**Tail servo for model helicopters**

**Who and why**
- Pilots of radio-controlled helicopters need a fast digital servo for the tail rotor. The gyro corrects it all through the flight, so slow response or free play shows as a wagging tail.

**Performance at 6 V**
- Stall torque 0.54 N m; lasting torque 0.18 N m.
- 60° in 0.058 s.
- 60° of travel each way from neutral.
- Free play at the output no more than 1.2°.

**Fit**
- Drops from above into a thin frame plate with a 42 x 20.5 mm window, lead attached.
- Four mounting holes, 4.5 mm, on 48.5 x 10 mm.
- At most 32 mm below the mounting face and 21 mm above it, horn included.
- Output takes the common 25-tooth, 5.9 mm horns.
- Supplied horn takes a pushrod fitting in a 1.5 mm hole, with at least two levers between 9 and 15 mm. An arm must set within 2° of square to the rod at neutral.
- Mass no more than 70 g.

**Electrical**
- 4.8 to 6 V from the receiver or gyro, through a three-pin plug at 2.54 mm pitch.
- Narrow-pulse command, neutral at 760 µs.

**Environment**
- -10 to 60 °C; helicopter vibration of 0.04 g²/Hz.
- Keep out dust and light damp. No sealing rating is claimed.

**Business**
- 20,000 a year.
- Middle-priced: cost matters, but speed and holding come first.
- The maker moulds and assembles small geared drives. Its usual moulding holds about 0.04 mm either way; anything closer needs extra toolwork.

**Design reasoning**

**What the tail asks of the shaft**

Stall sets the strength and constant correction sets the heat. At 0.54 N m a pushrod 17.3 mm out pulls 0.54 / 0.0173 = 31 N. At 7.7 mm it pulls 70 N, and that side load is what the shaft and bearings must survive. I want those two radii as the ends of the horn's range, so that 9 to 15 mm lies well inside it.

For speed I take a coreless brushed motor, 17 mm across and 18 long, wound with few, thick turns for 22,000 rpm and, at 6 V and 5.9 A, 0.0149 N m. An iron-cored rotor costs less but has more inertia to reverse at each correction. A brushless motor would outlast the brushes but needs a three-phase drive, which is hard to justify at a middle price. With 5% lost to drag, a ratio of 75.5 gives 22,000 x 0.95 / 75.5 = 277 rpm, or 29 rad/s. The controller caps the motor's current at 3.55 A, which gives 0.0149 x 3.55 / 5.9 = 0.0090 N m. With a train efficiency of 80%, stall is 0.0090 x 75.5 x 0.8 = 0.54 N m. There is no margin in that, and the 80% is my assumption.

The 0.058 s has to include getting up to speed. The rotor is a 1.37 g bell of 7.05 mm mean radius on a 0.93 g disc of 7.4 mm: 1.37 x 7.05² + 0.93 x 7.4² / 2 = 94 g mm², or 0.00054 kg m² at the output. The capped 0.54 N m speeds that up by 1,000 rad/s². Uncapped, with 0.1 ohm in lead and bridge, stall would be 0.82 N m, so the cap rules up to 29 x (1 - 0.54 / 0.82) = 9.9 rad/s, for 0.010 s and 0.05 rad. After that the pull fades with a time constant of 0.00054 x 29 / 0.82 = 0.019 s, and the other 1.00 rad takes 0.046 s: 29 x 0.046 - 19.1 x 0.019 x (1 - e^(-0.046 / 0.019)) = 1.00. Together that is 0.056 s. A winding for 13,700 rpm would make 0.058 s only at steady speed, and need 0.076 s from rest.

The bridge is good for 5 A. At stall the servo takes 3.55² x 1.12 = 14 W, or 2.3 A at 6 V and 2.9 A at 4.8 V; a start exceeds the plug's 3 A for less than 0.01 s. At 84 °C the winding has 25% more resistance, and a stall at 4.8 V draws 4.8 / 1.37 = 3.5 A, too much for the plug, so the controller must limit the supply current too. In a steady stall the gears and the lower bearing's boss see no more than 0.54 N m from the motor, as reckoned below.

**Folding four meshes into 40 mm**

Three meshes would need about 4.2:1 each. With a 10-tooth pinion at module 0.6, the last wheel would have 42 teeth and be 26 mm across, wider than the window. So I use four: 13:47, 11:34, 10:26 and 10:26, at modules 0.3, 0.4, 0.5 and 0.6.

Four meshes laid out in a row run out of length. I fold them onto three axes: output at x = -10.25, a centre pin at 0.55 and an end pin at 9.55, directly over the motor. The second gear becomes a hollow bell running over a post, and the post bridges the motor pinion. A separate axis 9 mm further along would lie at 18.55, and its 14.5 mm wheel would reach far past the end wall at 20.25.

The last mesh carries 0.54 / 0.0078 = 69 N. Over a 5.5 mm face with a form factor near 0.52, the tooth root sees 69 / (5.5 x 0.6 x 0.52) = 40 MPa. Glass-filled nylon can take that warm, where I allow it about 80 MPa, though the notch at the root eats most of the difference, and fatigue has yet to be worked out. Metal gears would have more in hand but add mass and machining. The second, third and output gears are therefore PA6-GF30. The first gear turns at 5,800 rpm, so it is acetal, which slides well. But its pinion carries 0.0090 x 47 / 13 / 0.0022 = 15 N, or 15 / (1.9 x 0.4 x 0.52) = 38 MPa. With the notch that is too much for acetal at 60 °C, which yields at about 45 MPa: it needs a wider face or a stronger material. The motor pinion is hobbed brass. Each moulded gear is gated on its axis so that it shrinks round and no weld line crosses a tooth; the three compound gears have reamed bores.

**Holding the output shaft**

With 70 N at the horn's mid-height, 7.7 mm above the middle of the upper bearing, and 9.4 mm between the bearings' middles, the upper one carries 70 x 17.1 / 9.4 = 127 N, plus about 10 N from the gear. The nylon shaft, bored 2.2 mm for the horn screw, bends there at 70 x 7.7 / 20.8 = 26 MPa; twist, notch and fatigue must still be added. Plain bushes would wear into play there, so I buy two 6 x 10 x 3 ball bearings. The lower one sits inside the output gear, on a boss of the gear deck. Placed under the gear it would run into the first gear's wheel, which leaves only 2.6 mm of height there.

The upper bearing is pressed into the top cover by its outer ring and the lower one is pushed into the gear by hand. Both inner rings slide on, so no press force passes through the balls and the gears lift out for service. A tab on the output gear meets ribs in the top cover at 90° each way, beyond the 60° that flight uses.

A potentiometer hangs under the deck on the output axis, its flatted shaft in the gear. It reads the output directly, so gear play does not falsify the reading. A magnetic sensor would not wear, but adds a magnet and a part to calibrate.

**Getting the heat out**

At 0.18 N m the motor draws about 0.18 / 0.54 x 3.55 = 1.18 A through 1.02 ohms: 1.18² x 1.02 = 1.4 W in a closed box. An all-nylon case would hold that heat in. I make the middle of the case from 6063 aluminium and fit the motor in a 17.05 mm bore with heat paste in the gap.

Die casting would need draft, which leaves more to mill out of that bore, and milling from solid wastes time at 20,000 a year. An extruded section gives the screw channels, the electronics room and a bore with 0.2 mm of stock in one die; it is then sawn, milled and anodised. Seven grooves, 1.2 wide and 0.4 deep, are cut afterwards. Away from the side panels they add 7 x 0.8 = 5.6 mm of surface to a 22.35 mm height, a quarter more.

The covers and deck stay PA6-GF30. They carry lugs, bosses and seats that an extrusion cannot give, and a mould makes each in one shot, except for the deck's screw holes, which are drilled.

**Closing it, and passing the window**

Four 1.8 x 30 screws run from the bottom cover up into the top cover and clamp everything between. The top cover stands on the deck, 0.05 clear of the aluminium, so the deck is truly clamped. Silicone rings of 0.6 cord are squeezed to 0.47 at both case joints, or by 22%. Nitrile rings seal the shaft and the screw heads.

The control board lies flat at the bottom, with the motor's tags soldered straight into it. The potentiometer's three wires carry one turn of slack, so that their keyed plug can be pushed on outside the case. The lead leaves through a rubber grommet only 4.8 mm above the base. The grommet stands 3 mm out, so the servo goes in tilted, grommet end first. At about 10° the grommet clears, and the longest slanting section is the body's own, 40.5 / cos 10° = 41.1 mm, inside 42.

The horn has six arms on a 25-tooth spline. Six and 25 share no factor, so turning it through both gives steps of 360 / 150 = 2.4°, and some arm is always within 1.2° of square.

**Order of building**

The bush, motor and potentiometer go on the deck, and the deck drops into the case. The board, with its lead, comes from below and is soldered. Then come the pins, first gear, second gear, output gear with its bearing, and third gear, all greased. The upper seal and the top cover follow, then the bottom cover and the four screws. The horn goes on last, with the output centred at 760 µs. For service, the horn comes off and the same four screws open the gear room.

**Check against the brief**

- Stall torque: 0.54 N m calculated, no margin. The first gear's pinion is too weak for it at 60 °C and must be strengthened; then to be tested.
- Lasting torque: to be tested for heat.
- Speed: 0.056 s calculated from rest, unloaded, with only 0.002 s in hand; to be tested with acceleration included.
- Travel: met, stops at 90° each way.
- Free play: tooth backlash adds up to about 0.7° at the horn, and I estimate about 1° with play in the bores. Centres 0.04 mm too far apart, as the tolerances allow, add 2 x 0.04 x tan 22.5° / 7.8 = 0.24° and miss the 1.2°, so centres or backlash must be tightened; to be tested.
- Window: the 40.5 x 20.2 body fits. Tilting in leaves 0.9 mm in a thin plate; to be tested on real frames.
- Mounting holes: met, open-sided, 4.5 on 48.5 x 10.
- Height: met, 28.7 below the mounting face and 19.0 above, to the top of the horn screw.
- Horn: met, 25-tooth spline, 1.5 mm holes at 7.7, 10.9, 14.1 and 17.3, an arm within 1.2°.
- Mass: met, 60 g.
- Plug: met, three contacts at 2.54 mm.
- Supply and pulse: the circuit is planned for them, but its parts and program aren't in the model yet; to be tested.
- Temperature, vibration, dust and damp: to be tested.
- Price: not costed.

Some weak spots stay open. The moulded bearing seats need 0.01 either way, closer than the shop's usual 0.04, so the mould cores are ground to size after first shots, and those shots must prove them. The foot of the lower bearing's boss is cut by the first gear's room; I estimate up to 67 MPa there, to be tested. Only 0.47 mm of nylon stands beside the case screws' holes in the deck and bottom cover, and the wall beside the motor screws is thin too; their strength under clamping is to be reckoned. The squeeze of the lower case seal and the screw seals will scatter with moulding. There is no slip clutch, so a horn stopped dead at full speed must take up the rotor's 0.00054 x 29² / 2 = 0.23 J, 2.6 times what the slower winding would bring. To keep the teeth to 80 MPa, or 1.08 N m, the train would have to wind up 2 x 0.23 / 1.08 = 0.43 rad, or 24°, far more than it can. A clutch or other yielding part must be added; the gears and stops are then to be tested for it. A long stall when hot can damage the gears or burn out the motor. On a tail that can send the helicopter spinning out of control near people, so the controller cuts a stalled motor back to 1.18 A, or 0.18 N m at the output, after 1 s. In that second 3.55² x 1.02 = 12.9 W warms the rotor's 1.37 g bell by about 12.9 / (1.37 x 0.39) = 24 °C. The 1 s must be proved before release by test on hot gears and a hot motor.

design.py (build123d, millimetres) builds the pieces and their assembly, and ends with product, the parts list, where each made piece names the folder of its shop programs. Its other words: bodies: what moves as one, the first standing still; joins: how the copies of a body hold; joints: a tree, each at 0 in the pose drawn; stops: copies that meet at the end of a range; couples: gears, screws, belts and cables; cables: drawn only; order: each copy with the way it comes from, and how far; show: about six seconds of the product at work; part_of: the larger machine; yearly: how many are made in a year; spec: the ratings, loads, sizes and flows of such a product; drives: what moves each axis; tools: tool points with their payload; tolerances: datums, sizes and fits that matter, by piece. Part 1 of 2:

FILE: design.py
import math
from functools import cache

from build123d import *


# ---------------------------------------------------------------- body; Z_ sizes are heights above the base
LENGTH, WIDTH, HEIGHT = 40.5, 20.2, 39.6
CORNER = 1.5
DRAFT = 0.6  # degrees, on moulded walls
LEAD_IN = 0.3
INSIDE_R = 0.4  # inside corners of the mouldings
Z_CASE, Z_SEAM = 2.8, 25.2  # rims of the bottom and the top cover
SEAM_GAP = 0.05  # the top cover stands on the gear deck, clear of the middle case, so that the case screws clamp the deck
SCREW_INSET = 2.7  # four case screws, from both walls
SCREW_X, SCREW_Y = LENGTH / 2 - SCREW_INSET, WIDTH / 2 - SCREW_INSET
CORNERS = [(sx, sy) for sx in (-1, 1) for sy in (-1, 1)]

# ---------------------------------------------------------------- gear train, 75.5:1, greased
# module, teeth of the pinion, teeth of the wheel, pressure angle, shift in modules (pinion outward, wheel inward), backlash
MESH_1 = (0.3, 13, 47, 20, 0.3, 0.07)
MESH_2 = (0.4, 11, 34, 22.5, 0.3, 0.07)
MESH_3 = (0.5, 10, 26, 22.5, 0.2, 0.05)
MESH_4 = (0.6, 10, 26, 22.5, 0.2, 0.05)
TIP_CLEARANCE = 0.1
OUTPUT_TOPPING = 0.05  # off the tips of the output wheel, whose broad corners must clear the pinion's round roots
PINION_THINNING = 0.06  # modules that come off each pinion's teeth; the wheel gives the rest of the backlash
ROOT_ROUND = 0.45  # modules of each gap's depth that are one round arc
X_OUTPUT = -10.25
X_CENTRE = X_OUTPUT + MESH_4[0] * (MESH_4[1] + MESH_4[2]) / 2
X_MOTOR = X_CENTRE + MESH_1[0] * (MESH_1[1] + MESH_1[2]) / 2
GEAR_1_FACE, GEAR_2_FACE, OUTPUT_FACE, GEAR_3_FACE = 1.3, 1.9, 5.5, 3.2  # the four wheels, from the lowest up
GEAR_GAP = 0.35  # between teeth that pass over each other; the hubs stop each gear well before it is used up
END_PLAY = 0.05  # at each thrust face
Z_GEAR_1 = 23.3
Z_GEAR_2 = Z_GEAR_1 + GEAR_1_FACE + GEAR_GAP
Z_GEAR_3 = Z_OUTPUT = Z_GEAR_2 + GEAR_2_FACE + GEAR_GAP
Z_GEAR_TOP = Z_OUTPUT + OUTPUT_FACE + GEAR_GAP + GEAR_3_FACE  # upper face of the second and third gear
Z_PINION, PINION_FACE, PINION_LEAD_IN = 23.15, 1.7, 0.15
RUNNING_PLAY, BORE_LEAD_IN = 0.02, 0.25  # reamed bores of the gears on their pins
THRUST_D, GEAR_1_RECESS_D = 3.6, 5.6  # plain hub over the first gear's pinion; its wheel hangs round the bush
BELL_D, BELL_BORE, BELL_WEB = 9.8, 7.8, 1.2  # hollow hub of the second gear
WEB_D, WEB_HUB_D, WEB_DEPTH = 8.8, 5.2, 0.8  # cored face of the third gear

# pins and their bushes
CENTRE_PIN_D, CENTRE_PIN_L = 2.0, 16
END_PIN_D, END_PIN_L, PIN_SLIP = 1.5, 12, 0.01
CENTRE_BUSH = (CENTRE_PIN_D + PIN_SLIP, 3.2, 4.2)  # bore, seat, flange
END_BUSH = (END_PIN_D + PIN_SLIP, 2.7, 3.6)
BUSH_L, BUSH_FLANGE, BUSH_CHAMFER = 1.5, 0.3, 0.15
BUSH_GRIP = 0.025  # interference in the nylon; the seat's knurl stands above this size

# output shaft; bearings MR106ZZ
BEARING_BORE, BEARING_D, BEARING_W = 6, 10, 3
RING_INNER_D, RING_OUTER_BORE = 7.2, 8.8
BEARING_GRIP = 0.02  # the upper bearing is pressed into the top cover, up to its shoulder
BEARING_PUSH = 0.005  # the lower one goes into the output gear by hand
BEARING_SLIP = 0.01  # both inner rings slide on, so that the gear lifts out and no press force passes through the balls
BEARING_RELIEF_D, BEARING_RELIEF = 8.6, 0.15
Z_UPPER_BEARING = Z_GEAR_TOP + GEAR_GAP
END_FLOAT = 0.08  # of the output shaft between the two bearings
SHOULDER_D = 7.0
SPLINE_TEETH, SPLINE_D, SPLINE_ROOT_D = 25, 5.9, 5.4  # standard 25-tooth servo spline
SPLINE_GRIP = 0.02  # the horn pushes on without play
Z_SPLINE, Z_SHAFT_END = 41.2, 44.2
SOCKET_PLAY, CRUSH_R, CRUSH, CRUSH_ANGLE = 0.1, 0.3, 0.04, 135  # two light ribs keep the potentiometer's flat on the socket's
SOCKET_ROOM, GATE_SPOT_D = 0.4, 1.6  # over the potentiometer's shaft; a drill spots the gate away there
TRAVEL = 90  # each way from neutral to the stops
TAB_W, TAB_R, TAB_H = 2.4, 6.8, 3.0  # stop tab
STOP_W, STOP_Y, Z_STOP = 2.2, 5.3, 33.2  # stop ribs

# ---------------------------------------------------------------- motor and potentiometer
MOTOR_D, MOTOR_L, MOTOR_SHAFT_D = 17, 18, 1.5
KNURL_D = 1.53  # over the shaft's straight knurl, drawn smooth; the pinion's bore has the shaft's size, so only the ridges bite and the hub is not stretched
NOSE_D, NOSE_H, NOSE_PLAY = 5.4, 1.0, 0.01
MOTOR_SCREW_Y, MOTOR_THREAD, MOTOR_THREAD_L = 5.5, 1.6, 2.4
MOTOR_TAG_Y, MOTOR_TAG_D, MOTOR_TAG_L = 4.5, 0.8, 2.0
POT_L, POT_W, POT_H, POT_GAP = 11, 8.6, 4.3, 0.2  # it seats on its ears, clear of the deck
POT_EAR_T, POT_SCREW_Y, POT_BOSS_D = 0.8, 6.4, 4.0
POT_BUSH_D, POT_BUSH_L = 4, 4
POT_SHAFT_D, POT_FLAT, Z_POT_SHAFT_END = 3, 1.0, 33.2
POT_BACK, POT_END_PLAY = 1, 0.2  # its shaft floats further than the output can, so the bearings take all thrust
POT_TAG_X, POT_TAG_PITCH, POT_TAG_L = -4.3, 2.0, 2.0
SLIP = 0.05

# ---------------------------------------------------------------- middle case
GROOVES, GROOVE_PITCH, GROOVE_W, GROOVE_DEPTH = 7, 2.25, 1.2, 0.4
BAND = (GROOVES - 1) * GROOVE_PITCH + GROOVE_W
PANEL_L, PANEL_DEPTH = 10, 0.5
PANEL_R = 1.0  # corners as the cutter leaves them
EDGE_BREAK = 0.1
CASE_WALL, CASE_WEB, BORE_STOCK = 1.5, 1.4, 0.2
PORT_D, PORT_BOSS_D, PORT_MOUTH = 2.3, 5.6, 1.5  # open screw channels
REBATE_WALL, REBATE_R = 1.1, 1.6  # takes the gear deck
BOARD_WALL, BOARD_PLAY = 1.35, 0.1  # the lower rebate locates the board and the bottom cover's collars
Z_BOARD_STOP, Z_RELIEF, RELIEF_L = 3.7, 4.5, 29
Z_LEAD, NOTCH_W, NOTCH_ABOVE = 4.8, 5.6, 1.3  # lead exit, low enough to tilt through a frame's window

# ---------------------------------------------------------------- gear deck
Z_DECK, DECK_FLOOR = 22.0, 1.5
DECK_PLAY = 0.03  # of the lip that sets the top cover
LIP_T, LIP_H = 0.8, 1.3
GEAR_1_ROOM_R, GEAR_1_ROOM_DEPTH, DECK_BOSS_D = 7.5, 0.5, 5.0
BOSS_ROOT_R = 1.5  # foot of the lower bearing's boss, which the last mesh and the pushrod bend
DRUM_D, Z_DRUM, Z_PINION_ROOM = 7.2, 26.2, 25.2
POST_D, Z_POST, POST_HOLE = 4.2, 30.2, 4.2
SPOT_D, SPOT_DEPTH = 3.6, 0.2  # seats of the motor screws
GATE_X, GATE_POST_D = -3.2, 1.8  # a post under the floor takes the gate, clear of every seat

# ---------------------------------------------------------------- top cover
WALL, CORNER_FILL, ROOM_R = 1.2, 5.5, 2
Z_ROOF, ROOF_KNEE, ROOF_SLOPE, ROOF_BLEND, ROOF_EDGE = 38.2, 0.5, 5, 40, 0.4
Z_LUG, LUG_T, LUG_SPAN, LUG_W, LUG_BOW, LUG_R = 28.7, 2.4, 57, 19.2, 1.1, 1.4
MOUNT_X, MOUNT_Y, MOUNT_D, MOUNT_SLOT = 48.5, 10, 4.5, 2.8  # standard servo mounting pattern
RIB_W, RIB_END, RIB_HIGH, RIB_LOW = 1.2, 27, 2.2, 0.6
SIDE_TAPER = 12  # flanks of spine, boss and pad
SPINE_D, SPINE_END_X, SPINE_END_W, SPINE_CREASE, SPINE_FALL = 17.4, 7.5, 10.6, -2, 1.5
SPINE_NOTCH_X, SPINE_NOTCH_W, SPINE_NOTCH_Y = (1.2, 4.1), 1.5, 3.8
BOSS_D, Z_BOSS = 12.4, 40.8
CROWN_D, CROWN_H = 10.2, 0.2  # low ring on the boss, under the horn's hub
MARK_X, MARK_H, MARK_DEPTH = -17.25, 3.2, 0.1  # shallow flat at the output end of each side
PAD = (6.5, 19.7, 18.0, 1.6, 1.0, 2.0)  # back, front, width, bow of the front, back and front corner radius
PAD_H = 1.9
LABEL = (7.8, 17.3, 15.0, 1.6, 0.8, 1.8)
LABEL_T, LABEL_GAP = 0.2, 0.1
PAD_CORE_L, PAD_CORE_W, PAD_CORE_X = 10.5, 14.4, 12.2
Z_SEATS = Z_GEAR_TOP + END_PLAY + BUSH_FLANGE
SEAT_DEPTH, SEAT_BOSS_D = 1.6, 5.4  # bush seats
GEAR_3_ROOM_R = 7.3
SHAFT_HOLE_D, GLAND_D, Z_GLAND = 6.3, 7.3, 40.55
GLAND_LEAD_IN, GLAND_ANGLE, GLAND_EDGE_R = 0.4, 20, 0.2  # mouth of the shaft seal's gland, ISO 3601-2; the ring goes in greased
PILOT_D, PILOT_DEPTH = 1.5, 9  # for 1.8 mm thread-forming screws

# seals
CORD, SEAL_DEPTH = 0.6, 0.47  # case seals, squeezed 22%
SEAL_LAND, SEAL_INSET = 0.45, WALL + DECK_PLAY  # outer and inner wall of their grooves; each ring is stretched 2% round the inner one
SHAFT_CORD = 0.8
SCREW_RING, SCREW_CORD, SCREW_GLAND_D, SCREW_GLAND_DEPTH = 2.2, 0.5, 3.2, 0.4  # face seals, squeezed 20% by the heads of the case screws

# ---------------------------------------------------------------- bottom cover
FOOT_H, FOOT_X, FOOT_Y, FOOT_TAPER = 1.3, 16.1, 5.8, 14  # the corners are relieved for the screw heads
FLOOR, CLEARANCE_D, HEAD_ROOM_D = 1.0, 2.0, 4.3
COLLAR_D, COLLAR_H, COLLAR_CUT = 4.2, 0.85, 0.7  # set the cover in the middle case, and carry each screw's clamp once the rim has shut
TRAY_INSET, TRAY_X, TRAY_Y = 2.05, 14.6, 4.4  # room under the board, and where the corner lands begin

# ---------------------------------------------------------------- board, pad, grommet and lead
BOARD_L, BOARD_W = (size - 2 * (BOARD_WALL + BOARD_PLAY) for size in (LENGTH, WIDTH))
BOARD_T, BOARD_NOTCH = 0.8, 2.3
LEAD_HOLE_X, LEAD_HOLE_PITCH, LEAD_HOLE_D = -15.2, 1.7, 1.0
POT_HOLE_X, POT_HOLE_D = -11.7, 0.73
MOTOR_HOLE_D = 1.2
FOAM_L, FOAM_W, FOAM_T = 28, 15, 0.5
WIRE_D, POT_WIRE_D = 1.2, 0.7
GROMMET_RIM, GROMMET_FLANGE, BOOT_L, BOOT_WALL = 0.5, 0.8, 2.2, 1.0
GROMMET_GRIP, LEAD_GRIP = 0.3, 0.15  # the notch squeezes the grommet on each side, and the grommet the lead; drawn unsqueezed
ZH_PITCH, ZH_PIN_D, ZH_PIN_L = 1.5, 0.5, 2.0  # JST ZH socket and plug of the potentiometer; the pins are clipped
ZH_L, ZH_W, ZH_H, ZH_OFFSET = 6.0, 3.5, 4.5, 0.45
ZH_WALL, ZH_FLOOR, ZH_MATED_H, ZH_KEY_W = 0.45, 1.2, 5.6, 1.0
COIL_X, COIL_R, Z_COIL = -7.5, 5.5, 12.6  # one turn of slack: the plug reaches well below the case, where it is pushed on
PLUG_L, PLUG_W, PLUG_T, PLUG_PITCH = 14, 7.9, 2.6, 2.54  # JR servo plug
FOLD_R, FOLD_Y = 5, 15

# ---------------------------------------------------------------- horn
HORN_ANGLE = 25
ARMS, ARM_TIP_R, ARM_TAPER, ARM_FILLET = 6, 2.7, 7, 0.8
Z_HORN_TOP, HORN_T = 47.0, 2.4
HOLES, HOLE_FIRST, HOLE_PITCH, HOLE_D = 4, 7.7, 3.2, 1.5
HORN_R = 20.3
HUB_D, Z_HUB = 9.4, 41.2
RING_D, RING_H, RECESS_D = 11.4, 0.4, 6.3
HORN_FLOOR, HORN_CLEARANCE_D = 1.3, 2.8

# screws: thread, length, head diameter, head height
HORN_SCREW = (2.6, 8, 5.6, 2.2)
CASE_SCREW, CASE_THREAD_L = (1.8, 30, 4, 1.0), 9  # plain shank, threaded at the tip
POT_SCREW = (1.8, 5, 3.5, 0.9)
MOTOR_SCREW = (MOTOR_THREAD, 3, 3.2, 1.3)
HORN_PILOT_D, HORN_PILOT_DEPTH = 2.2, 8

# ---------------------------------------------------------------- sizes that follow
CASE_H = Z_SEAM - SEAM_GAP - Z_CASE
Z_DECK_FLOOR = Z_DECK + DECK_FLOOR
GEAR_1_RECESS = Z_DECK + BUSH_L + BUSH_FLANGE + END_PLAY - Z_GEAR_1
GEAR_1_H, GEAR_2_H, GEAR_3_H = Z_GEAR_3 - END_PLAY - Z_GEAR_1, Z_GEAR_TOP - Z_GEAR_2, Z_GEAR_TOP - Z_GEAR_3
BELL_H = Z_POST + END_PLAY - Z_GEAR_2
SOCKET_DEPTH = Z_POT_SHAFT_END + SOCKET_ROOM - Z_OUTPUT
Z_BOARD_TOP = Z_CASE + BOARD_T
Z_POT = Z_DECK - POT_GAP - POT_H
POT_BOSS_L = Z_DECK - Z_POT - POT_EAR_T
MOTOR_BORE = MOTOR_D + SLIP  # a film of heat paste fills the gap
NOTCH_H = Z_LEAD + NOTCH_ABOVE - Z_CASE
SCREWS = [(sx * SCREW_X, sy * SCREW_Y) for sx, sy in CORNERS]
LEAD_HOLES = [(LEAD_HOLE_X, k * LEAD_HOLE_PITCH) for k in (-1, 0, 1)]
POT_HOLES = [(POT_HOLE_X, k * ZH_PITCH) for k in (-1, 0, 1)]
MOTOR_HOLES = [(X_MOTOR, side * MOTOR_TAG_Y) for side in (-1, 1)]
UP = (Align.CENTER, Align.CENTER, Align.MIN)
DOWN = (Align.CENTER, Align.CENTER, Align.MAX)


def tan(degrees):
    return math.tan(math.radians(degrees))


def polar(radius, degrees):
    return radius * math.cos(math.radians(degrees)), radius * math.sin(math.radians(degrees))


HORN_HOLES = [polar(HOLE_FIRST + k * HOLE_PITCH, arm * 360 / ARMS) for arm in range(ARMS) for k in range(HOLES)]


def top_edges(builder):
    return builder.faces().sort_by(Axis.Z)[-1].outer_wire().edges()


def circles(builder, diameter, z):
    """The round edges of that diameter at that height."""
    return [e for e in builder.edges().filter_by(GeomType.CIRCLE) if abs(2 * e.radius - diameter) < 0.01 and abs(e.arc_center.Z - z) < 0.01]


def lead_in(diameter, size, x, z, way):
    """The cone that chamfers the mouth of a bore at (x, 0, z); the bore runs from there up (1) or down (-1)."""
    return Solid.make_cone(diameter / 2 + size, diameter / 2 - size, 2 * size, Plane((x, 0, z), z_dir=(0, 0, way)))


# ================================================================ sketches
def outline(inset=0.0, radius=None):
    """The body's section, set in by so much."""
    with BuildSketch() as sketch:
        RectangleRounded(LENGTH - 2 * inset, WIDTH - 2 * inset, radius or CORNER - inset)
    return sketch.sketch


def frame(outer, inner):
    """The band between two insets of the body's section."""
    return outline(outer) - outline(inner)


def seal_line(inset):
    """The body's section, set in by so much, with corners that curve round the case screws."""
    return outline(inset, SCREW_INSET - inset)


def octagon(inset):
    """The gear room of the top cover, whose corners are filled for the screws, set in by so much."""
    with BuildSketch() as sketch:
        Rectangle(LENGTH - 2 * (WALL + inset), WIDTH - 2 * (WALL + inset))
        chamfer(sketch.vertices(), CORNER_FILL - 2 * inset * (1 - math.sqrt(0.5)))
        fillet(sketch.vertices(), ROOM_R - inset)
    return sketch.sketch


def corner_notches(x, y, radius):
    """What lies beyond x and y in all four corners."""
    with BuildSketch() as sketch:
        with Locations([(sx * (x + 4), sy * (y + 4)) for sx, sy in CORNERS]):
            RectangleRounded(8, 8, radius)
    return sketch.sketch


def tip_radius(module, count, shift):
    return module * (count / 2 + 1 + shift)


def spur(module, count, angle, shift, thinning, tooth_at, topping=0.0):
    """An involute spur gear with round roots, the middle of one tooth at that angle."""
    pressure, pitch = math.radians(angle), 360 / count
    base = module * count / 2 * math.cos(pressure)
    tip = tip_radius(module, count, shift) - topping
    root = tip_radius(module, count, shift) - 2 * module - TIP_CLEARANCE
    foot = max(base, root + ROOT_ROUND * module)

    def flank(radius, middle, side):
        roll = math.acos(base / radius)
        half = (math.pi / 2 + 2 * shift * math.tan(pressure) - thinning) / count + math.tan(pressure) - pressure - math.tan(roll) + roll
        return polar(radius, middle + side * math.degrees(half))

    with BuildSketch() as gear:
        with BuildLine():
            for middle in (tooth_at + k * pitch for k in range(count)):
                for side in (-1, 1):
                    ThreePointArc(*(flank(radius, middle, side) for radius in (foot, (foot + tip) / 2, tip)))
                ThreePointArc(flank(tip, middle, -1), polar(tip, middle), flank(tip, middle, 1))
                ThreePointArc(flank(foot, middle, 1), polar(root, middle + pitch / 2), flank(foot, middle + pitch, -1))
        make_face()
    return gear.sketch


def pinion(mesh, mate_at):
    """The small gear of a mesh, a tooth toward its mate."""
    module, count, _, angle, shift, _ = mesh
    return spur(module, count, angle, shift, PINION_THINNING, mate_at)


def wheel(mesh, mate_at, topping=0.0):
    """The large gear of a mesh, a gap toward its mate."""
    module, _, count, angle, shift, backlash = mesh
    return spur(module, count, angle, -shift, backlash / module - PINION_THINNING, mate_at + 180 / count, topping)


def spline(play, tooth_at):
    """The 25-tooth serration of the output shaft."""
    pitch = 360 / SPLINE_TEETH
    tip, root = (SPLINE_D + play) / 2, (SPLINE_ROOT_D + play) / 2
    profile = ((root, -0.4), (tip, -0.1), (tip, 0.1), (root, 0.4))
    with BuildSketch() as sketch:
        Polygon([polar(r, tooth_at + (k + share) * pitch) for k in range(SPLINE_TEETH) for r, share in profile], align=None)
    return sketch.sketch


def d_shaft(play):
    """The potentiometer's flatted shaft."""
    with BuildSketch() as sketch:
        Circle((POT_SHAFT_D + play) / 2)
        with Locations((POT_FLAT, 0)):
            Rectangle(POT_SHAFT_D, POT_SHAFT_D, align=(Align.MIN, Align.CENTER), mode=Mode.SUBTRACT)
    return sketch.sketch


def shield(sizes, grow=0.0):
    """The shape of the label and its pad, measured from the roof's knee: a straight back and a bowed front."""
    back, front, width, bow, back_r, front_r = sizes
    back, front, half = back - ROOF_KNEE - grow, front - ROOF_KNEE + grow, width / 2 + grow
    with BuildSketch() as sketch:
        with BuildLine():
            Polyline((front - bow, half), (back, half), (back, -half), (front - bow, -half))
            ThreePointArc((front - bow, -half), (front, 0), (front - bow, half))
        make_face()
        fillet(sketch.vertices().group_by(Axis.X)[-1], front_r + grow)
        fillet(sketch.vertices().group_by(Axis.X)[0], back_r + grow)
    return sketch.sketch


@cache
def case_profile():
    """The extruded section: a room for the electronics, the motor's bore, four open screw channels."""
    with BuildSketch() as room:
        with Locations((-LENGTH / 2 + CASE_WALL, 0)):
            Rectangle(LENGTH / 2 - CASE_WALL + X_MOTOR, WIDTH - 2 * CASE_WALL, align=(Align.MIN, Align.CENTER))
        with Locations((X_MOTOR, 0)):
            Circle(MOTOR_D / 2 + CASE_WEB, mode=Mode.SUBTRACT)
        fillet(room.vertices().group_by(Axis.X)[-1], 1)
        for side in (-1, 1):
            with Locations(Location((-SCREW_X, side * SCREW_Y), -side * 45)):
                Circle(PORT_BOSS_D / 2, mode=Mode.SUBTRACT)
                Circle(PORT_D / 2)
                Rectangle(PORT_BOSS_D, PORT_MOUTH, align=(Align.MIN, Align.CENTER))
        fillet([v for v in room.vertices() if math.hypot(v.X + SCREW_X, abs(v.Y) - SCREW_Y) < PORT_BOSS_D / 2 + 0.01 and v.X > -SCREW_X and abs(v.Y) < SCREW_Y], 0.4)
    with BuildSketch() as bore:
        with Locations((X_MOTOR, 0)):
            Circle(MOTOR_BORE / 2 - BORE_STOCK)
        with Locations((SCREW_X, 0)):
            SlotCenterToCenter(2 * SCREW_Y, PORT_D, rotation=90)
        fillet([v for v in bore.vertices() if abs(v.X - SCREW_X + PORT_D / 2) < 0.01 and abs(v.Y) < SCREW_Y - 1], 0.4)
    return outline() - room.sketch - bore.sketch


# ================================================================ case
def make_middle_case():
    with BuildPart() as case:
        extrude(case_profile(), CASE_H, dir=(0, 0, 1))
        chamfer([e for f in case.faces().filter_by(Axis.Z) for e in f.outer_wire().edges()], EDGE_BREAK)
        # rebates for the gear deck and its seal above, for the board below
        extrude(Pos(0, 0, Z_DECK - Z_CASE) * outline(REBATE_WALL, REBATE_R), CASE_H, mode=Mode.SUBTRACT)
        extrude(Pos(0, 0, Z_SEAM - SEAL_DEPTH - Z_CASE) * seal_line(SEAL_LAND), SEAL_DEPTH, mode=Mode.SUBTRACT)
        extrude(outline(BOARD_WALL, REBATE_R), Z_BOARD_STOP - Z_CASE, mode=Mode.SUBTRACT)
        with BuildSketch():
            RectangleRounded(RELIEF_L, WIDTH - 2 * CASE_WALL, REBATE_R)
        extrude(amount=Z_RELIEF - Z_CASE, mode=Mode.SUBTRACT)
        with Locations((X_MOTOR, 0, Z_DECK - Z_CASE)):
            CounterSinkHole(MOTOR_BORE / 2, MOTOR_BORE / 2 + LEAD_IN, CASE_H, 90)
        with Locations((-LENGTH / 2, 0, 0)):
            Box(4 * CASE_WALL, NOTCH_W, NOTCH_H, align=UP, mode=Mode.SUBTRACT)
        # cooling grooves all round, and a plain panel on each side over the motor
        for k in range(GROOVES):
            extrude(Pos(0, 0, (CASE_H - BAND) / 2 + k * GROOVE_PITCH) * frame(-1, GROOVE_DEPTH), GROOVE_W, dir=(0, 0, 1), mode=Mode.SUBTRACT)
        for side in (-1, 1):
            with BuildSketch(Plane.XZ.offset(side * WIDTH / 2)):
                with Locations((X_MOTOR, CASE_H / 2)):
                    RectangleRounded(PANEL_L, BAND, PANEL_R)
            extrude(amount=-side * PANEL_DEPTH, mode=Mode.SUBTRACT)
    return case.part


def roof_plane(above=0.0):
    """The sloping part of the top cover's roof, or a plane above it."""
    return Plane((ROOF_KNEE, 0, Z_ROOF - Z_SEAM), x_dir=(1, 0, -tan(ROOF_SLOPE)), z_dir=(tan(ROOF_SLOPE), 0, 1)).offset(above)


def over_roof(z, knee, slope):
    """A side view of all that lies above a roof which is level up to the knee and then falls."""
    with BuildSketch(Plane.XZ) as sketch:
        Polygon((-LENGTH, z), (knee, z), (LENGTH, z - (LENGTH - knee) * tan(slope)), (LENGTH, z + 10), (-LENGTH, z + 10), align=None)
        if slope == ROOF_SLOPE:
            fillet(sketch.vertices().sort_by_distance((knee, z))[0], ROOF_BLEND)
    return sketch.sketch


def spine():
    """The raised field round the shaft, which narrows toward the label and is notched twice on each side."""
    foot = Z_ROOF - Z_SEAM - 1
    radius, reach = SPINE_D / 2 + tan(SIDE_TAPER), SPINE_END_X - X_OUTPUT
    touch = math.degrees(math.atan2(SPINE_END_W / 2, reach) + math.acos(radius / math.hypot(reach, SPINE_END_W / 2)))
    with BuildPart() as part:
        with BuildSketch(Plane((X_OUTPUT, 0, foot))):
            with BuildLine():
                ThreePointArc(polar(radius, touch), (-radius, 0), polar(radius, -touch))
                Polyline(polar(radius, -touch), (reach, -SPINE_END_W / 2), (reach, SPINE_END_W / 2), polar(radius, touch))
            make_face()
        extrude(amount=HEIGHT - Z_SEAM - foot, taper=SIDE_TAPER)
        fillet(top_edges(part).sort_by(Axis.X)[:-1], 0.3)
        extrude(over_roof(HEIGHT - Z_SEAM + 0.1, SPINE_CREASE - 0.1 / tan(SPINE_FALL), SPINE_FALL), WIDTH, both=True, mode=Mode.SUBTRACT)
        with BuildSketch(Plane.XY.offset(foot)):
            with Locations([(x, side * (SPINE_NOTCH_Y + 3)) for x in SPINE_NOTCH_X for side in (-1, 1)]):
                RectangleRounded(SPINE_NOTCH_W, 6, 0.4)
        extrude(amount=4, mode=Mode.SUBTRACT)
    return part.part


def label_pad():
    with BuildPart() as part:
        extrude(roof_plane(-0.3) * shield(PAD), PAD_H + 0.3, taper=SIDE_TAPER)
        fillet(top_edges(part), 0.4)
        extrude(roof_plane(PAD_H) * shield(LABEL, LABEL_GAP), -LABEL_T, mode=Mode.SUBTRACT)
    return part.part


def gear_room():
    """The hollow of the top cover, with the bosses and the stop ribs that hang into it."""
    roof = Z_ROOF - Z_SEAM
    with BuildPart() as room:
        extrude(octagon(0), roof)
        draft(room.faces().filter_by(Axis.Z, reverse=True), Plane.XY, DRAFT)
        extrude(over_roof(roof - WALL, ROOF_KNEE, ROOF_SLOPE), WIDTH, both=True, mode=Mode.SUBTRACT)
        fillet(room.edges().filter_by(lambda e: e.bounding_box().min.Z > 1), INSIDE_R)
        with BuildSketch(roof_plane(-WALL - 0.5)):
            with Locations((PAD_CORE_X - ROOF_KNEE, 0)):
                RectangleRounded(PAD_CORE_L, PAD_CORE_W, 3)
        extrude(amount=PAD_H - LABEL_T + 0.5, taper=SIDE_TAPER)
        with Locations((X_CENTRE, 0, 0)):
            Cylinder(GEAR_3_ROOM_R, Z_SEATS + END_PLAY - Z_SEAM, align=UP)
        for x, diameter in ((X_OUTPUT, BEARING_D + 2 * WALL), (X_CENTRE, SEAT_BOSS_D), (X_MOTOR, SEAT_BOSS_D)):
            with Locations((x, 0, Z_SEATS - Z_SEAM)):
                Cylinder(diameter / 2, 4, align=UP, mode=Mode.SUBTRACT)
        for side in (-1, 1):
            with BuildSketch(Plane.XY.offset(roof)):
                with Locations((X_OUTPUT + (TAB_W + STOP_W) / 2, side * (STOP_Y + 3))):
                    Rectangle(STOP_W, 6)
            extrude(amount=Z_ROOF - Z_STOP, dir=(0, 0, -1), taper=DRAFT, mode=Mode.SUBTRACT)
    return room.part


def make_top_cover():
    lug, roof, boss = Z_LUG - Z_SEAM, Z_ROOF - Z_SEAM, Z_BOSS - Z_SEAM
    with BuildPart() as cover:
        # shell, parted at the underside of the lugs
        extrude(Pos(0, 0, lug) * outline(), HEIGHT - Z_LUG, taper=DRAFT)
        extrude(over_roof(roof, ROOF_KNEE, ROOF_SLOPE), WIDTH, both=True, mode=Mode.SUBTRACT)
        fillet(cover.edges().filter_by(lambda e: e.bounding_box().min.Z > lug + 1), ROOF_EDGE)
        extrude(Pos(0, 0, lug) * outline(), lug, dir=(0, 0, -1), taper=DRAFT)
        with Locations([(MARK_X, side * WIDTH / 2, 0) for side in (-1, 1)]):
            Box(2 * CORNER + 1, 2 * MARK_DEPTH, MARK_H, align=(Align.MAX, Align.CENTER, Align.MIN), mode=Mode.SUBTRACT)
        # lugs with open-sided holes, and their ribs
        with BuildSketch(Plane.XY.offset(lug)) as lugs:
            x, y = LUG_SPAN / 2 - LUG_BOW, LUG_W / 2
            with BuildLine():
                for side in (-1, 1):
                    ThreePointArc((side * x, -y), (side * LUG_SPAN / 2, 0), (side * x, y))
                    Line((-x, side * y), (x, side * y))
            make_face()
            fillet(lugs.vertices(), LUG_R)
            with GridLocations(MOUNT_X, MOUNT_Y, 2, 2):
                Circle(MOUNT_D / 2, mode=Mode.SUBTRACT)
            with GridLocations(LUG_SPAN, MOUNT_Y, 2, 2):
                Rectangle(LUG_SPAN - MOUNT_X, MOUNT_SLOT, mode=Mode.SUBTRACT)
        extrude(amount=LUG_T)
        with BuildSketch(Plane.XZ):
            top = lug + LUG_T
            half = [(RIB_END, top), (RIB_END, top + RIB_LOW), (LENGTH / 2 - 0.2, top + RIB_HIGH)]
            Polygon(half + [(-x, z) for x, z in reversed(half)], align=None)
        extrude(amount=RIB_W / 2, both=True)
        # spine, label pad and shaft boss
        add(spine())
        add(label_pad())
        with Locations((X_OUTPUT, 0, HEIGHT - Z_SEAM - 0.2)):
            Cone(BOSS_D / 2, BOSS_D / 2 - (Z_BOSS - HEIGHT) * tan(SIDE_TAPER), Z_BOSS - HEIGHT + 0.2, align=UP)
        fillet(top_edges(cover), 0.4)
        with Locations((X_OUTPUT, 0, boss)):
            Cone(CROWN_D / 2, CROWN_D / 2 - CROWN_H * tan(SIDE_TAPER), CROWN_H, align=UP)
        # inside
        add(gear_room(), mode=Mode.SUBTRACT)
        with Locations(SCREWS):
            Cone(PILOT_D / 2, PILOT_D / 2 - PILOT_DEPTH * tan(DRAFT), PILOT_DEPTH, align=UP, mode=Mode.SUBTRACT)
        seats, shoulder = Z_SEATS - Z_SEAM, Z_UPPER_BEARING + BEARING_W - Z_SEAM
        press_seats = [(X_OUTPUT, BEARING_D - BEARING_GRIP, shoulder),
                       (X_CENTRE, CENTRE_BUSH[1] - BUSH_GRIP, seats + SEAT_DEPTH), (X_MOTOR, END_BUSH[1] - BUSH_GRIP, seats + SEAT_DEPTH)]
        shaft_way = [(X_OUTPUT, GLAND_D, Z_GLAND - Z_SEAM), (X_OUTPUT, SHAFT_HOLE_D, boss + CROWN_H)]
        for x, diameter, end in press_seats + shaft_way:
            with Locations((x, 0, seats)):
                Cylinder(diameter / 2, end - seats, align=UP, mode=Mode.SUBTRACT)
        for x, diameter, _ in press_seats:
            add(lead_in(diameter, BORE_LEAD_IN, x, seats, 1), mode=Mode.SUBTRACT)
        # the gland's mouth leads the shaft seal in, and keeps the shoulder clear of the bearing's inner ring
        mouth = GLAND_D + 2 * GLAND_LEAD_IN * tan(GLAND_ANGLE)
        with Locations((X_OUTPUT, 0, shoulder)):
            Cone(mouth / 2, GLAND_D / 2, GLAND_LEAD_IN, align=UP, mode=Mode.SUBTRACT)
        fillet(circles(cover, mouth, shoulder) + circles(cover, GLAND_D, shoulder + GLAND_LEAD_IN), GLAND_EDGE_R)
    return cover.part


def make_label():
    with BuildPart() as label:  # plain film
        extrude(shield(LABEL), LABEL_T)
    return label.part


def make_bottom_cover():
    """Alike at both ends, so it fits either way round."""
    with BuildPart() as cover:
        extrude(Pos(0, 0, FOOT_H) * outline(), Z_CASE - FOOT_H)
        extrude(Pos(0, 0, FOOT_H) * (outline() - corner_notches(FOOT_X - 0.5, FOOT_Y - 0.3, 1.6)), FOOT_H, dir=(0, 0, -1), taper=FOOT_TAPER)
        # groove for the case seal, unbroken all round
        extrude(Pos(0, 0, Z_CASE) * (seal_line(SEAL_LAND) - seal_line(SEAL_INSET)), SEAL_DEPTH, dir=(0, 0, -1), mode=Mode.SUBTRACT)
        # tray under the board, which lies on its rim and on the four corner lands
        with BuildPart(mode=Mode.SUBTRACT) as tray:
            extrude(Pos(0, 0, FLOOR) * (outline(TRAY_INSET, 0.5) - corner_notches(TRAY_X, TRAY_Y, 2.4)), Z_CASE - FLOOR, dir=(0, 0, 1))
            fillet(tray.edges().group_by(Axis.Z)[0], INSIDE_R)
        # collars, trimmed to enter the middle case's rebate
        with BuildPart():
            extrude(Pos(0, 0, Z_CASE) * outline(BOARD_WALL + BOARD_PLAY, REBATE_R), COLLAR_H, taper=SIDE_TAPER)
            with BuildSketch(Plane.XY.offset(Z_CASE)):
                with Locations(SCREWS):
                    Circle(COLLAR_D / 2)
                add(corner_notches(SCREW_X - COLLAR_CUT, SCREW_Y - COLLAR_CUT, 0.1), mode=Mode.SUBTRACT)
            extrude(amount=COLLAR_H, mode=Mode.INTERSECT)
        with Locations([(x, y, FOOT_H) for x, y in SCREWS]):
            Hole(CLEARANCE_D / 2)
            Cylinder(SCREW_GLAND_D / 2, SCREW_GLAND_DEPTH, align=UP, mode=Mode.SUBTRACT)
            Cone(HEAD_ROOM_D / 2 + FOOT_H * tan(FOOT_TAPER), HEAD_ROOM_D / 2, FOOT_H, align=DOWN, mode=Mode.SUBTRACT)
    return cover.part


def pinion_room():
    """The chamber under the deck's post: a pilot for the motor's nose, then room for the pinion."""
    radius, high = (NOSE_D + NOSE_PLAY) / 2, Z_PINION_ROOM - Z_DECK - NOSE_H
    with BuildPart() as room:
        with Locations((X_MOTOR, 0, 0)):
            Cylinder(radius, NOSE_H, align=UP)
        with Locations((X_MOTOR, 0, NOSE_H)):
            Cone(radius, radius - high * tan(4), high, align=UP)
    return room.part


def make_gear_deck():
    rim, shoulder, sunk = Z_SEAM - Z_DECK, Z_OUTPUT - Z_DECK, DECK_FLOOR - GEAR_1_ROOM_DEPTH
    with BuildPart() as deck:
        # tray, whose wall holds the upper case seal all round and whose corners the case screws clamp; its lip sets the top cover
        extrude(Pos(0, 0, LEAD_IN) * seal_line(SEAL_INSET), rim - LEAD_IN)
        extrude(Pos(0, 0, LEAD_IN) * seal_line(SEAL_INSET), LEAD_IN, dir=(0, 0, -1), taper=20)
        with Locations(SCREWS):
            Hole(CLEARANCE_D / 2)
        extrude(Pos(0, 0, rim) * octagon(DECK_PLAY), LIP_H)
        chamfer(top_edges(deck), LEAD_IN)
        with BuildPart(mode=Mode.SUBTRACT) as tray:
            extrude(Pos(0, 0, DECK_FLOOR) * octagon(DECK_PLAY + LIP_T), rim + LIP_H)
            fillet(tray.edges().group_by(Axis.Z)[0], INSIDE_R)
        # boss for the lower bearing, and the post that bridges the motor pinion; both make way for the first gear
        for x, diameter, foot, top in ((X_OUTPUT, RING_INNER_D, Z_DECK_FLOOR, Z_OUTPUT), (X_MOTOR, DRUM_D, Z_DECK_FLOOR, Z_DRUM), (X_MOTOR, POST_D, Z_DRUM, Z_POST)):
            with Locations((x, 0, foot - Z_DECK)):
                Cone(diameter / 2, diameter / 2 - (top - foot) * tan(DRAFT), top - foot, align=UP)
        fillet([e for e in circles(deck, RING_INNER_D, DECK_FLOOR) if e.arc_center.X < X_CENTRE], BOSS_ROOT_R)
        with BuildPart(mode=Mode.SUBTRACT) as room:
            with Locations((X_CENTRE, 0, sunk)):
                Cone(GEAR_1_ROOM_R, GEAR_1_ROOM_R + 10 * tan(DRAFT), 10, align=UP)
            fillet(circles(room, 2 * GEAR_1_ROOM_R, sunk), INSIDE_R)
        with Locations((X_CENTRE, 0, sunk)):
            Cylinder(DECK_BOSS_D / 2, BUSH_L - sunk, align=UP)
        with Locations((X_OUTPUT, 0, shoulder)):
            Cylinder((BEARING_BORE - BEARING_SLIP) / 2, BEARING_W - 0.1, align=UP)
        chamfer(deck.edges(Select.LAST).sort_by(Axis.Z).filter_by(GeomType.CIRCLE)[-1], LEAD_IN)
        chamfer(top_edges(deck), LEAD_IN)
        add(pinion_room(), mode=Mode.SUBTRACT)
        # seats of the end pin and of the centre bush
        with Locations((X_MOTOR, 0, Z_POST - Z_DECK)):
            Cylinder((END_PIN_D + PIN_SLIP) / 2, POST_HOLE, align=DOWN, mode=Mode.SUBTRACT)
        add(lead_in(END_PIN_D + PIN_SLIP, BORE_LEAD_IN, X_MOTOR, Z_POST - Z_DECK, -1), mode=Mode.SUBTRACT)
        with Locations((X_CENTRE, 0, 0)):
            Hole((CENTRE_BUSH[1] - BUSH_GRIP) / 2)
        add(lead_in(CENTRE_BUSH[1] - BUSH_GRIP, BORE_LEAD_IN, X_CENTRE, BUSH_L, -1), mode=Mode.SUBTRACT)
        with Locations([(X_MOTOR, side * MOTOR_SCREW_Y, DECK_FLOOR) for side in (-1, 1)]):
            CounterBoreHole((MOTOR_THREAD + 0.2) / 2, SPOT_D / 2, SPOT_DEPTH)
        # the potentiometer's pilot and its two screw bosses
        with Locations((X_OUTPUT, 0, 0)):
            Cone((POT_BUSH_D + SLIP) / 2 + 0.05, (POT_BUSH_D + SLIP) / 2, POT_BUSH_L + 0.3, align=UP, mode=Mode.SUBTRACT)
            Cone(POT_SHAFT_D / 2 + 0.3, POT_SHAFT_D / 2 + 0.2, shoulder + BEARING_W, align=UP, mode=Mode.SUBTRACT)
        add(lead_in(POT_BUSH_D + SLIP + 0.1, LEAD_IN, X_OUTPUT, 0, 1), mode=Mode.SUBTRACT)
        with Locations([(X_OUTPUT, side * POT_SCREW_Y, 0) for side in (-1, 1)]):
            Cone(POT_BOSS_D / 2 - POT_BOSS_L * tan(DRAFT), POT_BOSS_D / 2, POT_BOSS_L, align=DOWN)
            Hole(PILOT_D / 2)
        with Locations((GATE_X, 0, 0)):
            Cone(GATE_POST_D / 2 - POT_BOSS_L * tan(2), GATE_POST_D / 2, POT_BOSS_L, align=DOWN)
    return deck.part


# ================================================================ gears, pins and bearings
def make_motor_pinion():
    with BuildPart() as gear:
        extrude(pinion(MESH_1, 180), PINION_FACE)
        Hole(MOTOR_SHAFT_D / 2)
        chamfer(circles(gear, MOTOR_SHAFT_D, 0), PINION_LEAD_IN)
    return gear.part


def gear_bore(pin, low, high):
    """The running bore of a compound gear between two heights, with a lead-in at both ends."""
    radius = (pin + RUNNING_PLAY) / 2
    with BuildPart() as bore:
        with BuildSketch(Plane.XZ):
            Polygon((0, low), (radius + BORE_LEAD_IN, low), (radius, low + BORE_LEAD_IN), (radius, high - BORE_LEAD_IN), (radius + BORE_LEAD_IN, high), (0, high), align=None)
        revolve(axis=Axis.Z)
    return bore.part


def make_first_gear():
    teeth_end = GEAR_1_FACE + GEAR_GAP + GEAR_2_FACE
    with BuildPart() as gear:
        extrude(wheel(MESH_1, 0), GEAR_1_FACE)
        extrude(Pos(0, 0, GEAR_1_FACE) * pinion(MESH_2, 0), teeth_end - GEAR_1_FACE)
        with Locations((0, 0, teeth_end)):  # the teeth end below the output wheel; a plain hub carries the third gear
            Cylinder(THRUST_D / 2, GEAR_1_H - teeth_end, align=UP)
        Cylinder(GEAR_1_RECESS_D / 2, GEAR_1_RECESS, align=UP, mode=Mode.SUBTRACT)
        add(gear_bore(CENTRE_PIN_D, GEAR_1_RECESS, GEAR_1_H), mode=Mode.SUBTRACT)
    return gear.part


def make_second_gear():
    with BuildPart() as gear:
        extrude(wheel(MESH_2, 180), GEAR_2_FACE)
        with Locations((0, 0, GEAR_2_FACE)):
            Cone(BELL_D / 2, BELL_D / 2 - BELL_H * tan(DRAFT), BELL_H + BELL_WEB - GEAR_2_FACE, align=UP)
        fillet(top_edges(gear), 0.5)
        extrude(Pos(0, 0, BELL_H + BELL_WEB) * pinion(MESH_3, 180), GEAR_2_H - BELL_H - BELL_WEB)
        with BuildPart(mode=Mode.SUBTRACT) as bell:
            Cone(BELL_BORE / 2, BELL_BORE / 2 - BELL_H * tan(1), BELL_H, align=UP)
            fillet(top_edges(bell), INSIDE_R)
        add(gear_bore(END_PIN_D, BELL_H, GEAR_2_H), mode=Mode.SUBTRACT)
    return gear.part


def make_third_gear():
    with BuildPart() as gear:
        extrude(pinion(MESH_4, 180), GEAR_3_H - GEAR_3_FACE)
        extrude(Pos(0, 0, GEAR_3_H - GEAR_3_FACE) * wheel(MESH_3, 0), GEAR_3_FACE)
        with BuildSketch(Plane.XY.offset(GEAR_3_H)):
            Circle(WEB_D / 2)
            Circle(WEB_HUB_D / 2, mode=Mode.SUBTRACT)
        extrude(amount=-WEB_DEPTH, mode=Mode.SUBTRACT)
        fillet([e for diameter in (WEB_D, WEB_HUB_D) for e in circles(gear, diameter, GEAR_3_H - WEB_DEPTH)], INSIDE_R)
        add(gear_bore(CENTRE_PIN_D, 0, GEAR_3_H), mode=Mode.SUBTRACT)
    return gear.part


def make_output_gear():
    shoulder, neck, end = Z_UPPER_BEARING - END_FLOAT - Z_OUTPUT, Z_SPLINE - Z_OUTPUT, Z_SHAFT_END - Z_OUTPUT
    journal, mouth = (BEARING_BORE - BEARING_SLIP) / 2, BEARING_W + 2 * BEARING_RELIEF
    with BuildPart() as gear:
        extrude(wheel(MESH_4, 0, OUTPUT_TOPPING), OUTPUT_FACE)
        with Locations((0, 0, OUTPUT_FACE)):
            Cone(SHOULDER_D / 2 + shoulder * tan(DRAFT) / 2, SHOULDER_D / 2, shoulder - OUTPUT_FACE, align=UP)
            fillet(circles(gear, SHOULDER_D + shoulder * tan(DRAFT), OUTPUT_FACE), INSIDE_R)
            Box(TAB_R, TAB_W, TAB_H, align=(Align.MAX, Align.CENTER, Align.MIN))
        with Locations((0, 0, shoulder)):
            Cylinder(journal, neck - LEAD_IN - shoulder, align=UP)
        with Locations((0, 0, neck)):  # leads the seal and the bearing from the spline onto the journal
            Cone(journal, SPLINE_D / 2 + 0.01, LEAD_IN, align=DOWN)
        with BuildPart(mode=Mode.ADD):
            extrude(Pos(0, 0, neck) * spline(0, HORN_ANGLE), end - neck)
            with Locations((0, 0, end)):
                Cone(SPLINE_D / 2 - LEAD_IN + 4, SPLINE_D / 2 - LEAD_IN, 4, align=DOWN, mode=Mode.INTERSECT)
        with Locations((0, 0, end)):
            Cylinder(HORN_PILOT_D / 2, HORN_PILOT_DEPTH, align=DOWN, mode=Mode.SUBTRACT)
        # from below: the lower bearing's seat and the potentiometer's socket
        Cylinder((BEARING_D - BEARING_PUSH) / 2, BEARING_W, align=UP, mode=Mode.SUBTRACT)
        add(lead_in(BEARING_D - BEARING_PUSH, LEAD_IN, 0, 0, 1), mode=Mode.SUBTRACT)
        Cylinder(BEARING_RELIEF_D / 2, mouth, align=UP, mode=Mode.SUBTRACT)
        with BuildSketch():
            add(d_shaft(SOCKET_PLAY))
            with Locations([polar(POT_SHAFT_D / 2 - CRUSH + CRUSH_R, side * CRUSH_ANGLE) for side in (-1, 1)]):
                Circle(CRUSH_R, mode=Mode.SUBTRACT)
        extrude(amount=SOCKET_DEPTH, mode=Mode.SUBTRACT)
        add(lead_in(POT_SHAFT_D + SOCKET_PLAY, LEAD_IN, 0, mouth, 1), mode=Mode.SUBTRACT)
        with Locations((0, 0, SOCKET_DEPTH)):
            Cone(GATE_SPOT_D / 2, 0, GATE_SPOT_D / 2 / tan(59), align=UP, mode=Mode.SUBTRACT)
    return gear.part


def bush(sizes):
    """A flanged bush; the flange, where the pin enters, lies below z = 0."""
    bore, seat, flange = sizes
    with BuildPart() as part:
        Cylinder(seat / 2, BUSH_L, align=UP)
        chamfer(top_edges(part), BUSH_CHAMFER)
        Cylinder(flange / 2, BUSH_FLANGE, align=DOWN)
        Hole(bore / 2)
        chamfer(circles(part, bore, -BUSH_FLANGE), BORE_LEAD_IN)
    return part.part


def make_centre_bush():
    return bush(CENTRE_BUSH)


def make_end_bush():
    return bush(END_BUSH)


def dowel(diameter, length):
    with BuildPart() as pin:
        Cylinder(diameter / 2, length, align=UP)
        chamfer(pin.edges().filter_by(GeomType.CIRCLE), diameter / 10)
    return pin.part


def make_centre_pin():
    return dowel(CENTRE_PIN_D, CENTRE_PIN_L)


def make_end_pin():
    return dowel(END_PIN_D, END_PIN_L)


def make_bearing_inner_ring():
    with BuildPart() as ring:
        Cylinder(RING_INNER_D / 2, BEARING_W, align=UP)
        Hole(BEARING_BORE / 2)
    return ring.part


def make_bearing_outer_ring():
    with BuildPart() as ring:  # with balls and shields
        Cylinder(BEARING_D / 2, BEARING_W, align=UP)
        chamfer(ring.edges().filter_by(GeomType.CIRCLE), 0.1)
        Hole((RING_INNER_D + 2 * SLIP) / 2)
        with Locations((0, 0, 0), (0, 0, BEARING_W)):
            Cylinder(RING_OUTER_BORE / 2, 0.4, mode=Mode.SUBTRACT)
    return ring.part


# ================================================================ horn and screws
def make_star_horn():
    under, top, tip = Z_HORN_TOP - HORN_T - Z_HUB, Z_HORN_TOP - Z_HUB, HORN_R - ARM_TIP_R
    x, y = polar(ARM_TIP_R, 90 - ARM_TAPER)
    root = y + (tip + x) * tan(ARM_TAPER)
    with BuildSketch() as arm:
        with BuildLine():
            Polyline((tip + x, y), (0, root), (0, -root), (tip + x, -y))
            ThreePointArc((tip + x, -y), (HORN_R, 0), (tip + x, y))
        make_face()
    with BuildPart() as horn:
        with BuildSketch(Plane.XY.offset(under)) as star:
            with PolarLocations(0, ARMS):
                add(arm.sketch)
            fillet(star.vertices().filter_by(lambda v: math.hypot(v.X, v.Y) < tip), ARM_FILLET)
        extrude(amount=HORN_T)
        fillet(top_edges(horn), 0.3)
        with Locations((0, 0, top)):
            Cylinder(RING_D / 2, RING_H, align=UP)
        fillet(top_edges(horn), 0.2)
        Cone(HUB_D / 2, HUB_D / 2 + under * tan(1), under, align=UP)
        fillet(horn.edges().group_by(Axis.Z)[0], 0.3)
        with Locations([(x, y, top) for x, y in HORN_HOLES]):
            Hole(HOLE_D / 2)
        extrude(spline(-SPLINE_GRIP, 0), Z_SHAFT_END - Z_HUB, mode=Mode.SUBTRACT)
        add(lead_in(SPLINE_ROOT_D, 2 * LEAD_IN, 0, 0, 1), mode=Mode.SUBTRACT)
        with Locations((0, 0, top + RING_H)):
            CounterBoreHole(HORN_CLEARANCE_D / 2, RECESS_D / 2, Z_HORN_TOP + RING_H - Z_SHAFT_END - HORN_FLOOR)
    return horn.part


def pan_screw(sizes):
    """A pan head screw with a cross recess; the head bears on z = 0."""
    thread, length, head, high = sizes
    with BuildPart() as screw:
        with BuildSketch(Plane.XZ):
            with BuildLine():
                Polyline((0, high), (0, -length), (0.38 * thread, -length), (thread / 2, 0.12 * thread - length), (thread / 2, 0), (head / 2, 0), (head / 2, high / 2))
                TangentArc((0, high), (head / 2, high / 2), tangent=(1, 0))
            make_face()
        revolve(axis=Axis.Z)
        for plane in (Plane.XZ, Plane.YZ):
            with BuildSketch(plane):
                Polygon((-0.28 * head, high), (-0.08 * head, 0.3 * high), (0.08 * head, 0.3 * high), (0.28 * head, high), align=None)
            extrude(amount=0.06 * head, both=True, mode=Mode.SUBTRACT)
    return screw.part

def make_horn_screw():
    return pan_screw(HORN_SCREW)


def make_case_screw():
    return pan_screw(CASE_SCREW)


def make_motor_screw():
    return pan_screw(MOTOR_SCREW)


def make_potentiometer_screw():
    return pan_screw(POT_SCREW)


# ================================================================ electrics
def make_motor_stator():
    """Can, inner magnet on its sleeve, and brush cap; the front face lies on z = 0."""
    r, shaft = MOTOR_D / 2, MOTOR_SHAFT_D / 2 + 0.03
    with BuildPart() as can:
        Cylinder(r, MOTOR_L, align=DOWN)
        chamfer(can.edges().filter_by(GeomType.CIRCLE), LEAD_IN)
        Cylinder(NOSE_D / 2, NOSE_H, align=UP)
        chamfer(top_edges(can), 0.2)
        with BuildSketch(Plane.XZ):  # air gap and commutator room
            Polygon((0, NOSE_H), (0, 1.5 - MOTOR_L), (r - 0.9, 1.5 - MOTOR_L), (r - 0.9, -2.6), (r - 2, -2.6), (r - 2, 5.5 - MOTOR_L), (shaft, 5.5 - MOTOR_L), (shaft, NOSE_H), align=None)
        revolve(axis=Axis.Z, mode=Mode.SUBTRACT)
        with Locations([(0, side * MOTOR_SCREW_Y, 0) for side in (-1, 1)]):
            Cylinder(MOTOR_THREAD / 2, MOTOR_THREAD_L, align=DOWN, mode=Mode.SUBTRACT)
        with Locations([(0, side * MOTOR_TAG_Y, -MOTOR_L) for side in (-1, 1)]):
            Cylinder(MOTOR_TAG_D / 2, MOTOR_TAG_L, align=DOWN)
    return can.part


def make_motor_rotor():
    """Shaft, commutator and the bell-shaped winding."""
    r, shaft, end = MOTOR_D / 2, MOTOR_SHAFT_D / 2, Z_PINION + PINION_FACE - Z_DECK
    with BuildPart() as rotor:
        with BuildSketch(Plane.XZ):
            Polygon((0, end), (0, 1.55 - MOTOR_L), (1.5, 1.8 - MOTOR_L), (1.5, 4 - MOTOR_L), (r - 1.1, 4 - MOTOR_L), (r - 1.1, -3), (r - 1.8, -3),
                    (r - 1.8, 5.2 - MOTOR_L), (shaft, 5.2 - MOTOR_L), (shaft, end - 0.2), (shaft - 0.2, end), align=None)
        revolve(axis=Axis.Z)
        with Locations((0, 0, end - 0.2)):
            Cylinder(KNURL_D / 2, PINION_FACE - 0.4, align=DOWN)
    return rotor.part


def make_potentiometer_body():
    """The back of the body lies on z = 0."""
    with BuildPart() as body:
        with BuildSketch():
            RectangleRounded(POT_L, POT_W, 1)
        extrude(amount=POT_H)
        with BuildSketch():
            SlotCenterToCenter(2 * POT_SCREW_Y, POT_BOSS_D - 0.2, rotation=90)
            with GridLocations(0, 2 * POT_SCREW_Y, 1, 2):
                Circle(CLEARANCE_D / 2, mode=Mode.SUBTRACT)
        extrude(amount=POT_EAR_T)
        with Locations((0, 0, POT_H)):
            Cylinder(POT_BUSH_D / 2, POT_BUSH_L, align=UP)
        chamfer(top_edges(body), 0.2)
        with Locations((0, 0, POT_BACK)):
            Cylinder(POT_SHAFT_D / 2 + 0.03, POT_H + POT_BUSH_L, align=UP, mode=Mode.SUBTRACT)
        with Locations([(POT_TAG_X, k * POT_TAG_PITCH, 0) for k in (-1, 0, 1)]):
            Box(0.4, 1, POT_TAG_L, align=DOWN)
    return body.part


def make_potentiometer_shaft():
    foot, flat = POT_BACK + POT_END_PLAY, Z_OUTPUT + BEARING_W - Z_POT
    with BuildPart() as shaft:
        with Locations((0, 0, foot)):
            Cylinder(POT_SHAFT_D / 2, flat - foot, align=UP)
        extrude(Pos(0, 0, flat) * d_shaft(0), Z_POT_SHAFT_END - Z_POT - flat)
        chamfer(top_edges(shaft), LEAD_IN)
    return shaft.part


def zh_section(play):
    """The plug's section in its socket, with the rib that keys it."""
    with BuildSketch() as sketch:
        with Locations((-ZH_OFFSET, 0)):
            Rectangle(ZH_W - 2 * ZH_WALL + play, ZH_L - 2 * ZH_WALL + play)
            Rectangle(ZH_W / 2, ZH_KEY_W + play, align=(Align.MAX, Align.CENTER))
    return sketch.sketch


def make_potentiometer_socket():
    """It stands on z = 0, its middle pin on the axis."""
    with BuildPart() as socket:
        with Locations((-ZH_OFFSET, 0, 0)):
            Box(ZH_W, ZH_L, ZH_H, align=UP)
        extrude(Pos(0, 0, ZH_FLOOR) * zh_section(SLIP), ZH_H, mode=Mode.SUBTRACT)
        with Locations([(0, k * ZH_PITCH, -ZH_PIN_L) for k in (-1, 0, 1)]):
            Cylinder(ZH_PIN_D / 2, ZH_PIN_L + ZH_H - 1, align=UP)
    return socket.part


def make_potentiometer_plug():
    """Its contacts grip the socket's pins; the wires leave at the top."""
    with BuildPart() as plug:
        extrude(zh_section(0), ZH_H - ZH_FLOOR + SLIP)
        with Locations((-ZH_OFFSET, 0, ZH_MATED_H - ZH_FLOOR)):
            Box(ZH_W, ZH_L, ZH_MATED_H - ZH_H - SLIP, align=DOWN)
        with Locations([(0, k * ZH_PITCH, 0) for k in (-1, 0, 1)]):
            Cylinder(ZH_PIN_D / 2 - 0.01, ZH_H - ZH_FLOOR, align=UP, mode=Mode.SUBTRACT)
    return plug.part


def board_outline():
    with BuildSketch() as sketch:
        Rectangle(BOARD_L, BOARD_W)
        add(corner_notches(SCREW_X - BOARD_NOTCH, SCREW_Y - BOARD_NOTCH, 1), mode=Mode.SUBTRACT)
    return sketch.sketch


def make_control_board():
    with BuildPart() as board:
        extrude(board_outline(), BOARD_T)
        for places, diameter in ((LEAD_HOLES, LEAD_HOLE_D), (POT_HOLES, POT_HOLE_D), (MOTOR_HOLES, MOTOR_HOLE_D)):
            with Locations(places):
                Hole(diameter / 2)
    return board.part


def make_insulating_pad():
    with BuildPart() as pad:
        with BuildSketch():
            RectangleRounded(FOAM_L, FOAM_W, 1)
        extrude(amount=FOAM_T)
    return pad.part


def lead_slot():
    """The grommet's slot for the flat three-wire lead, across x."""
    with BuildSketch(Plane.YZ) as sketch:
        SlotOverall(3 * WIRE_D - LEAD_GRIP, WIRE_D - LEAD_GRIP)
    return sketch.sketch


def make_lead_grommet():
    """The lead's axis is x; the case's outer face lies at x = 0."""
    foot = Z_CASE - Z_LEAD
    with BuildPart() as grommet:
        for x in (-GROMMET_FLANGE, CASE_WALL):
            with Locations((x, 0, foot)):
                Box(GROMMET_FLANGE, NOTCH_W + 2 * GROMMET_RIM, NOTCH_H + GROMMET_RIM, align=(Align.MIN, Align.CENTER, Align.MIN))
        fillet(grommet.edges().filter_by(Axis.X).group_by(Axis.Z)[-1], GROMMET_RIM)
        with Locations((0, 0, foot)):  # its flat foot presses on the case seal
            Box(CASE_WALL, NOTCH_W + 2 * GROMMET_GRIP, NOTCH_H + GROMMET_GRIP, align=(Align.MIN, Align.CENTER, Align.MIN))
        with Locations((BOARD_WALL, 0, foot)):  # the board passes under it
            Box(CASE_WALL, WIDTH, Z_BOARD_STOP - Z_CASE, align=(Align.MIN, Align.CENTER, Align.MIN), mode=Mode.SUBTRACT)
        with BuildSketch(Plane.YZ.offset(-GROMMET_FLANGE)):
            SlotOverall(3 * WIRE_D + 2 * BOOT_WALL, WIRE_D + 2 * BOOT_WALL)
        extrude(amount=BOOT_L, dir=(-1, 0, 0), taper=10)
        extrude(lead_slot(), 5, both=True, mode=Mode.SUBTRACT)
    return grommet.part
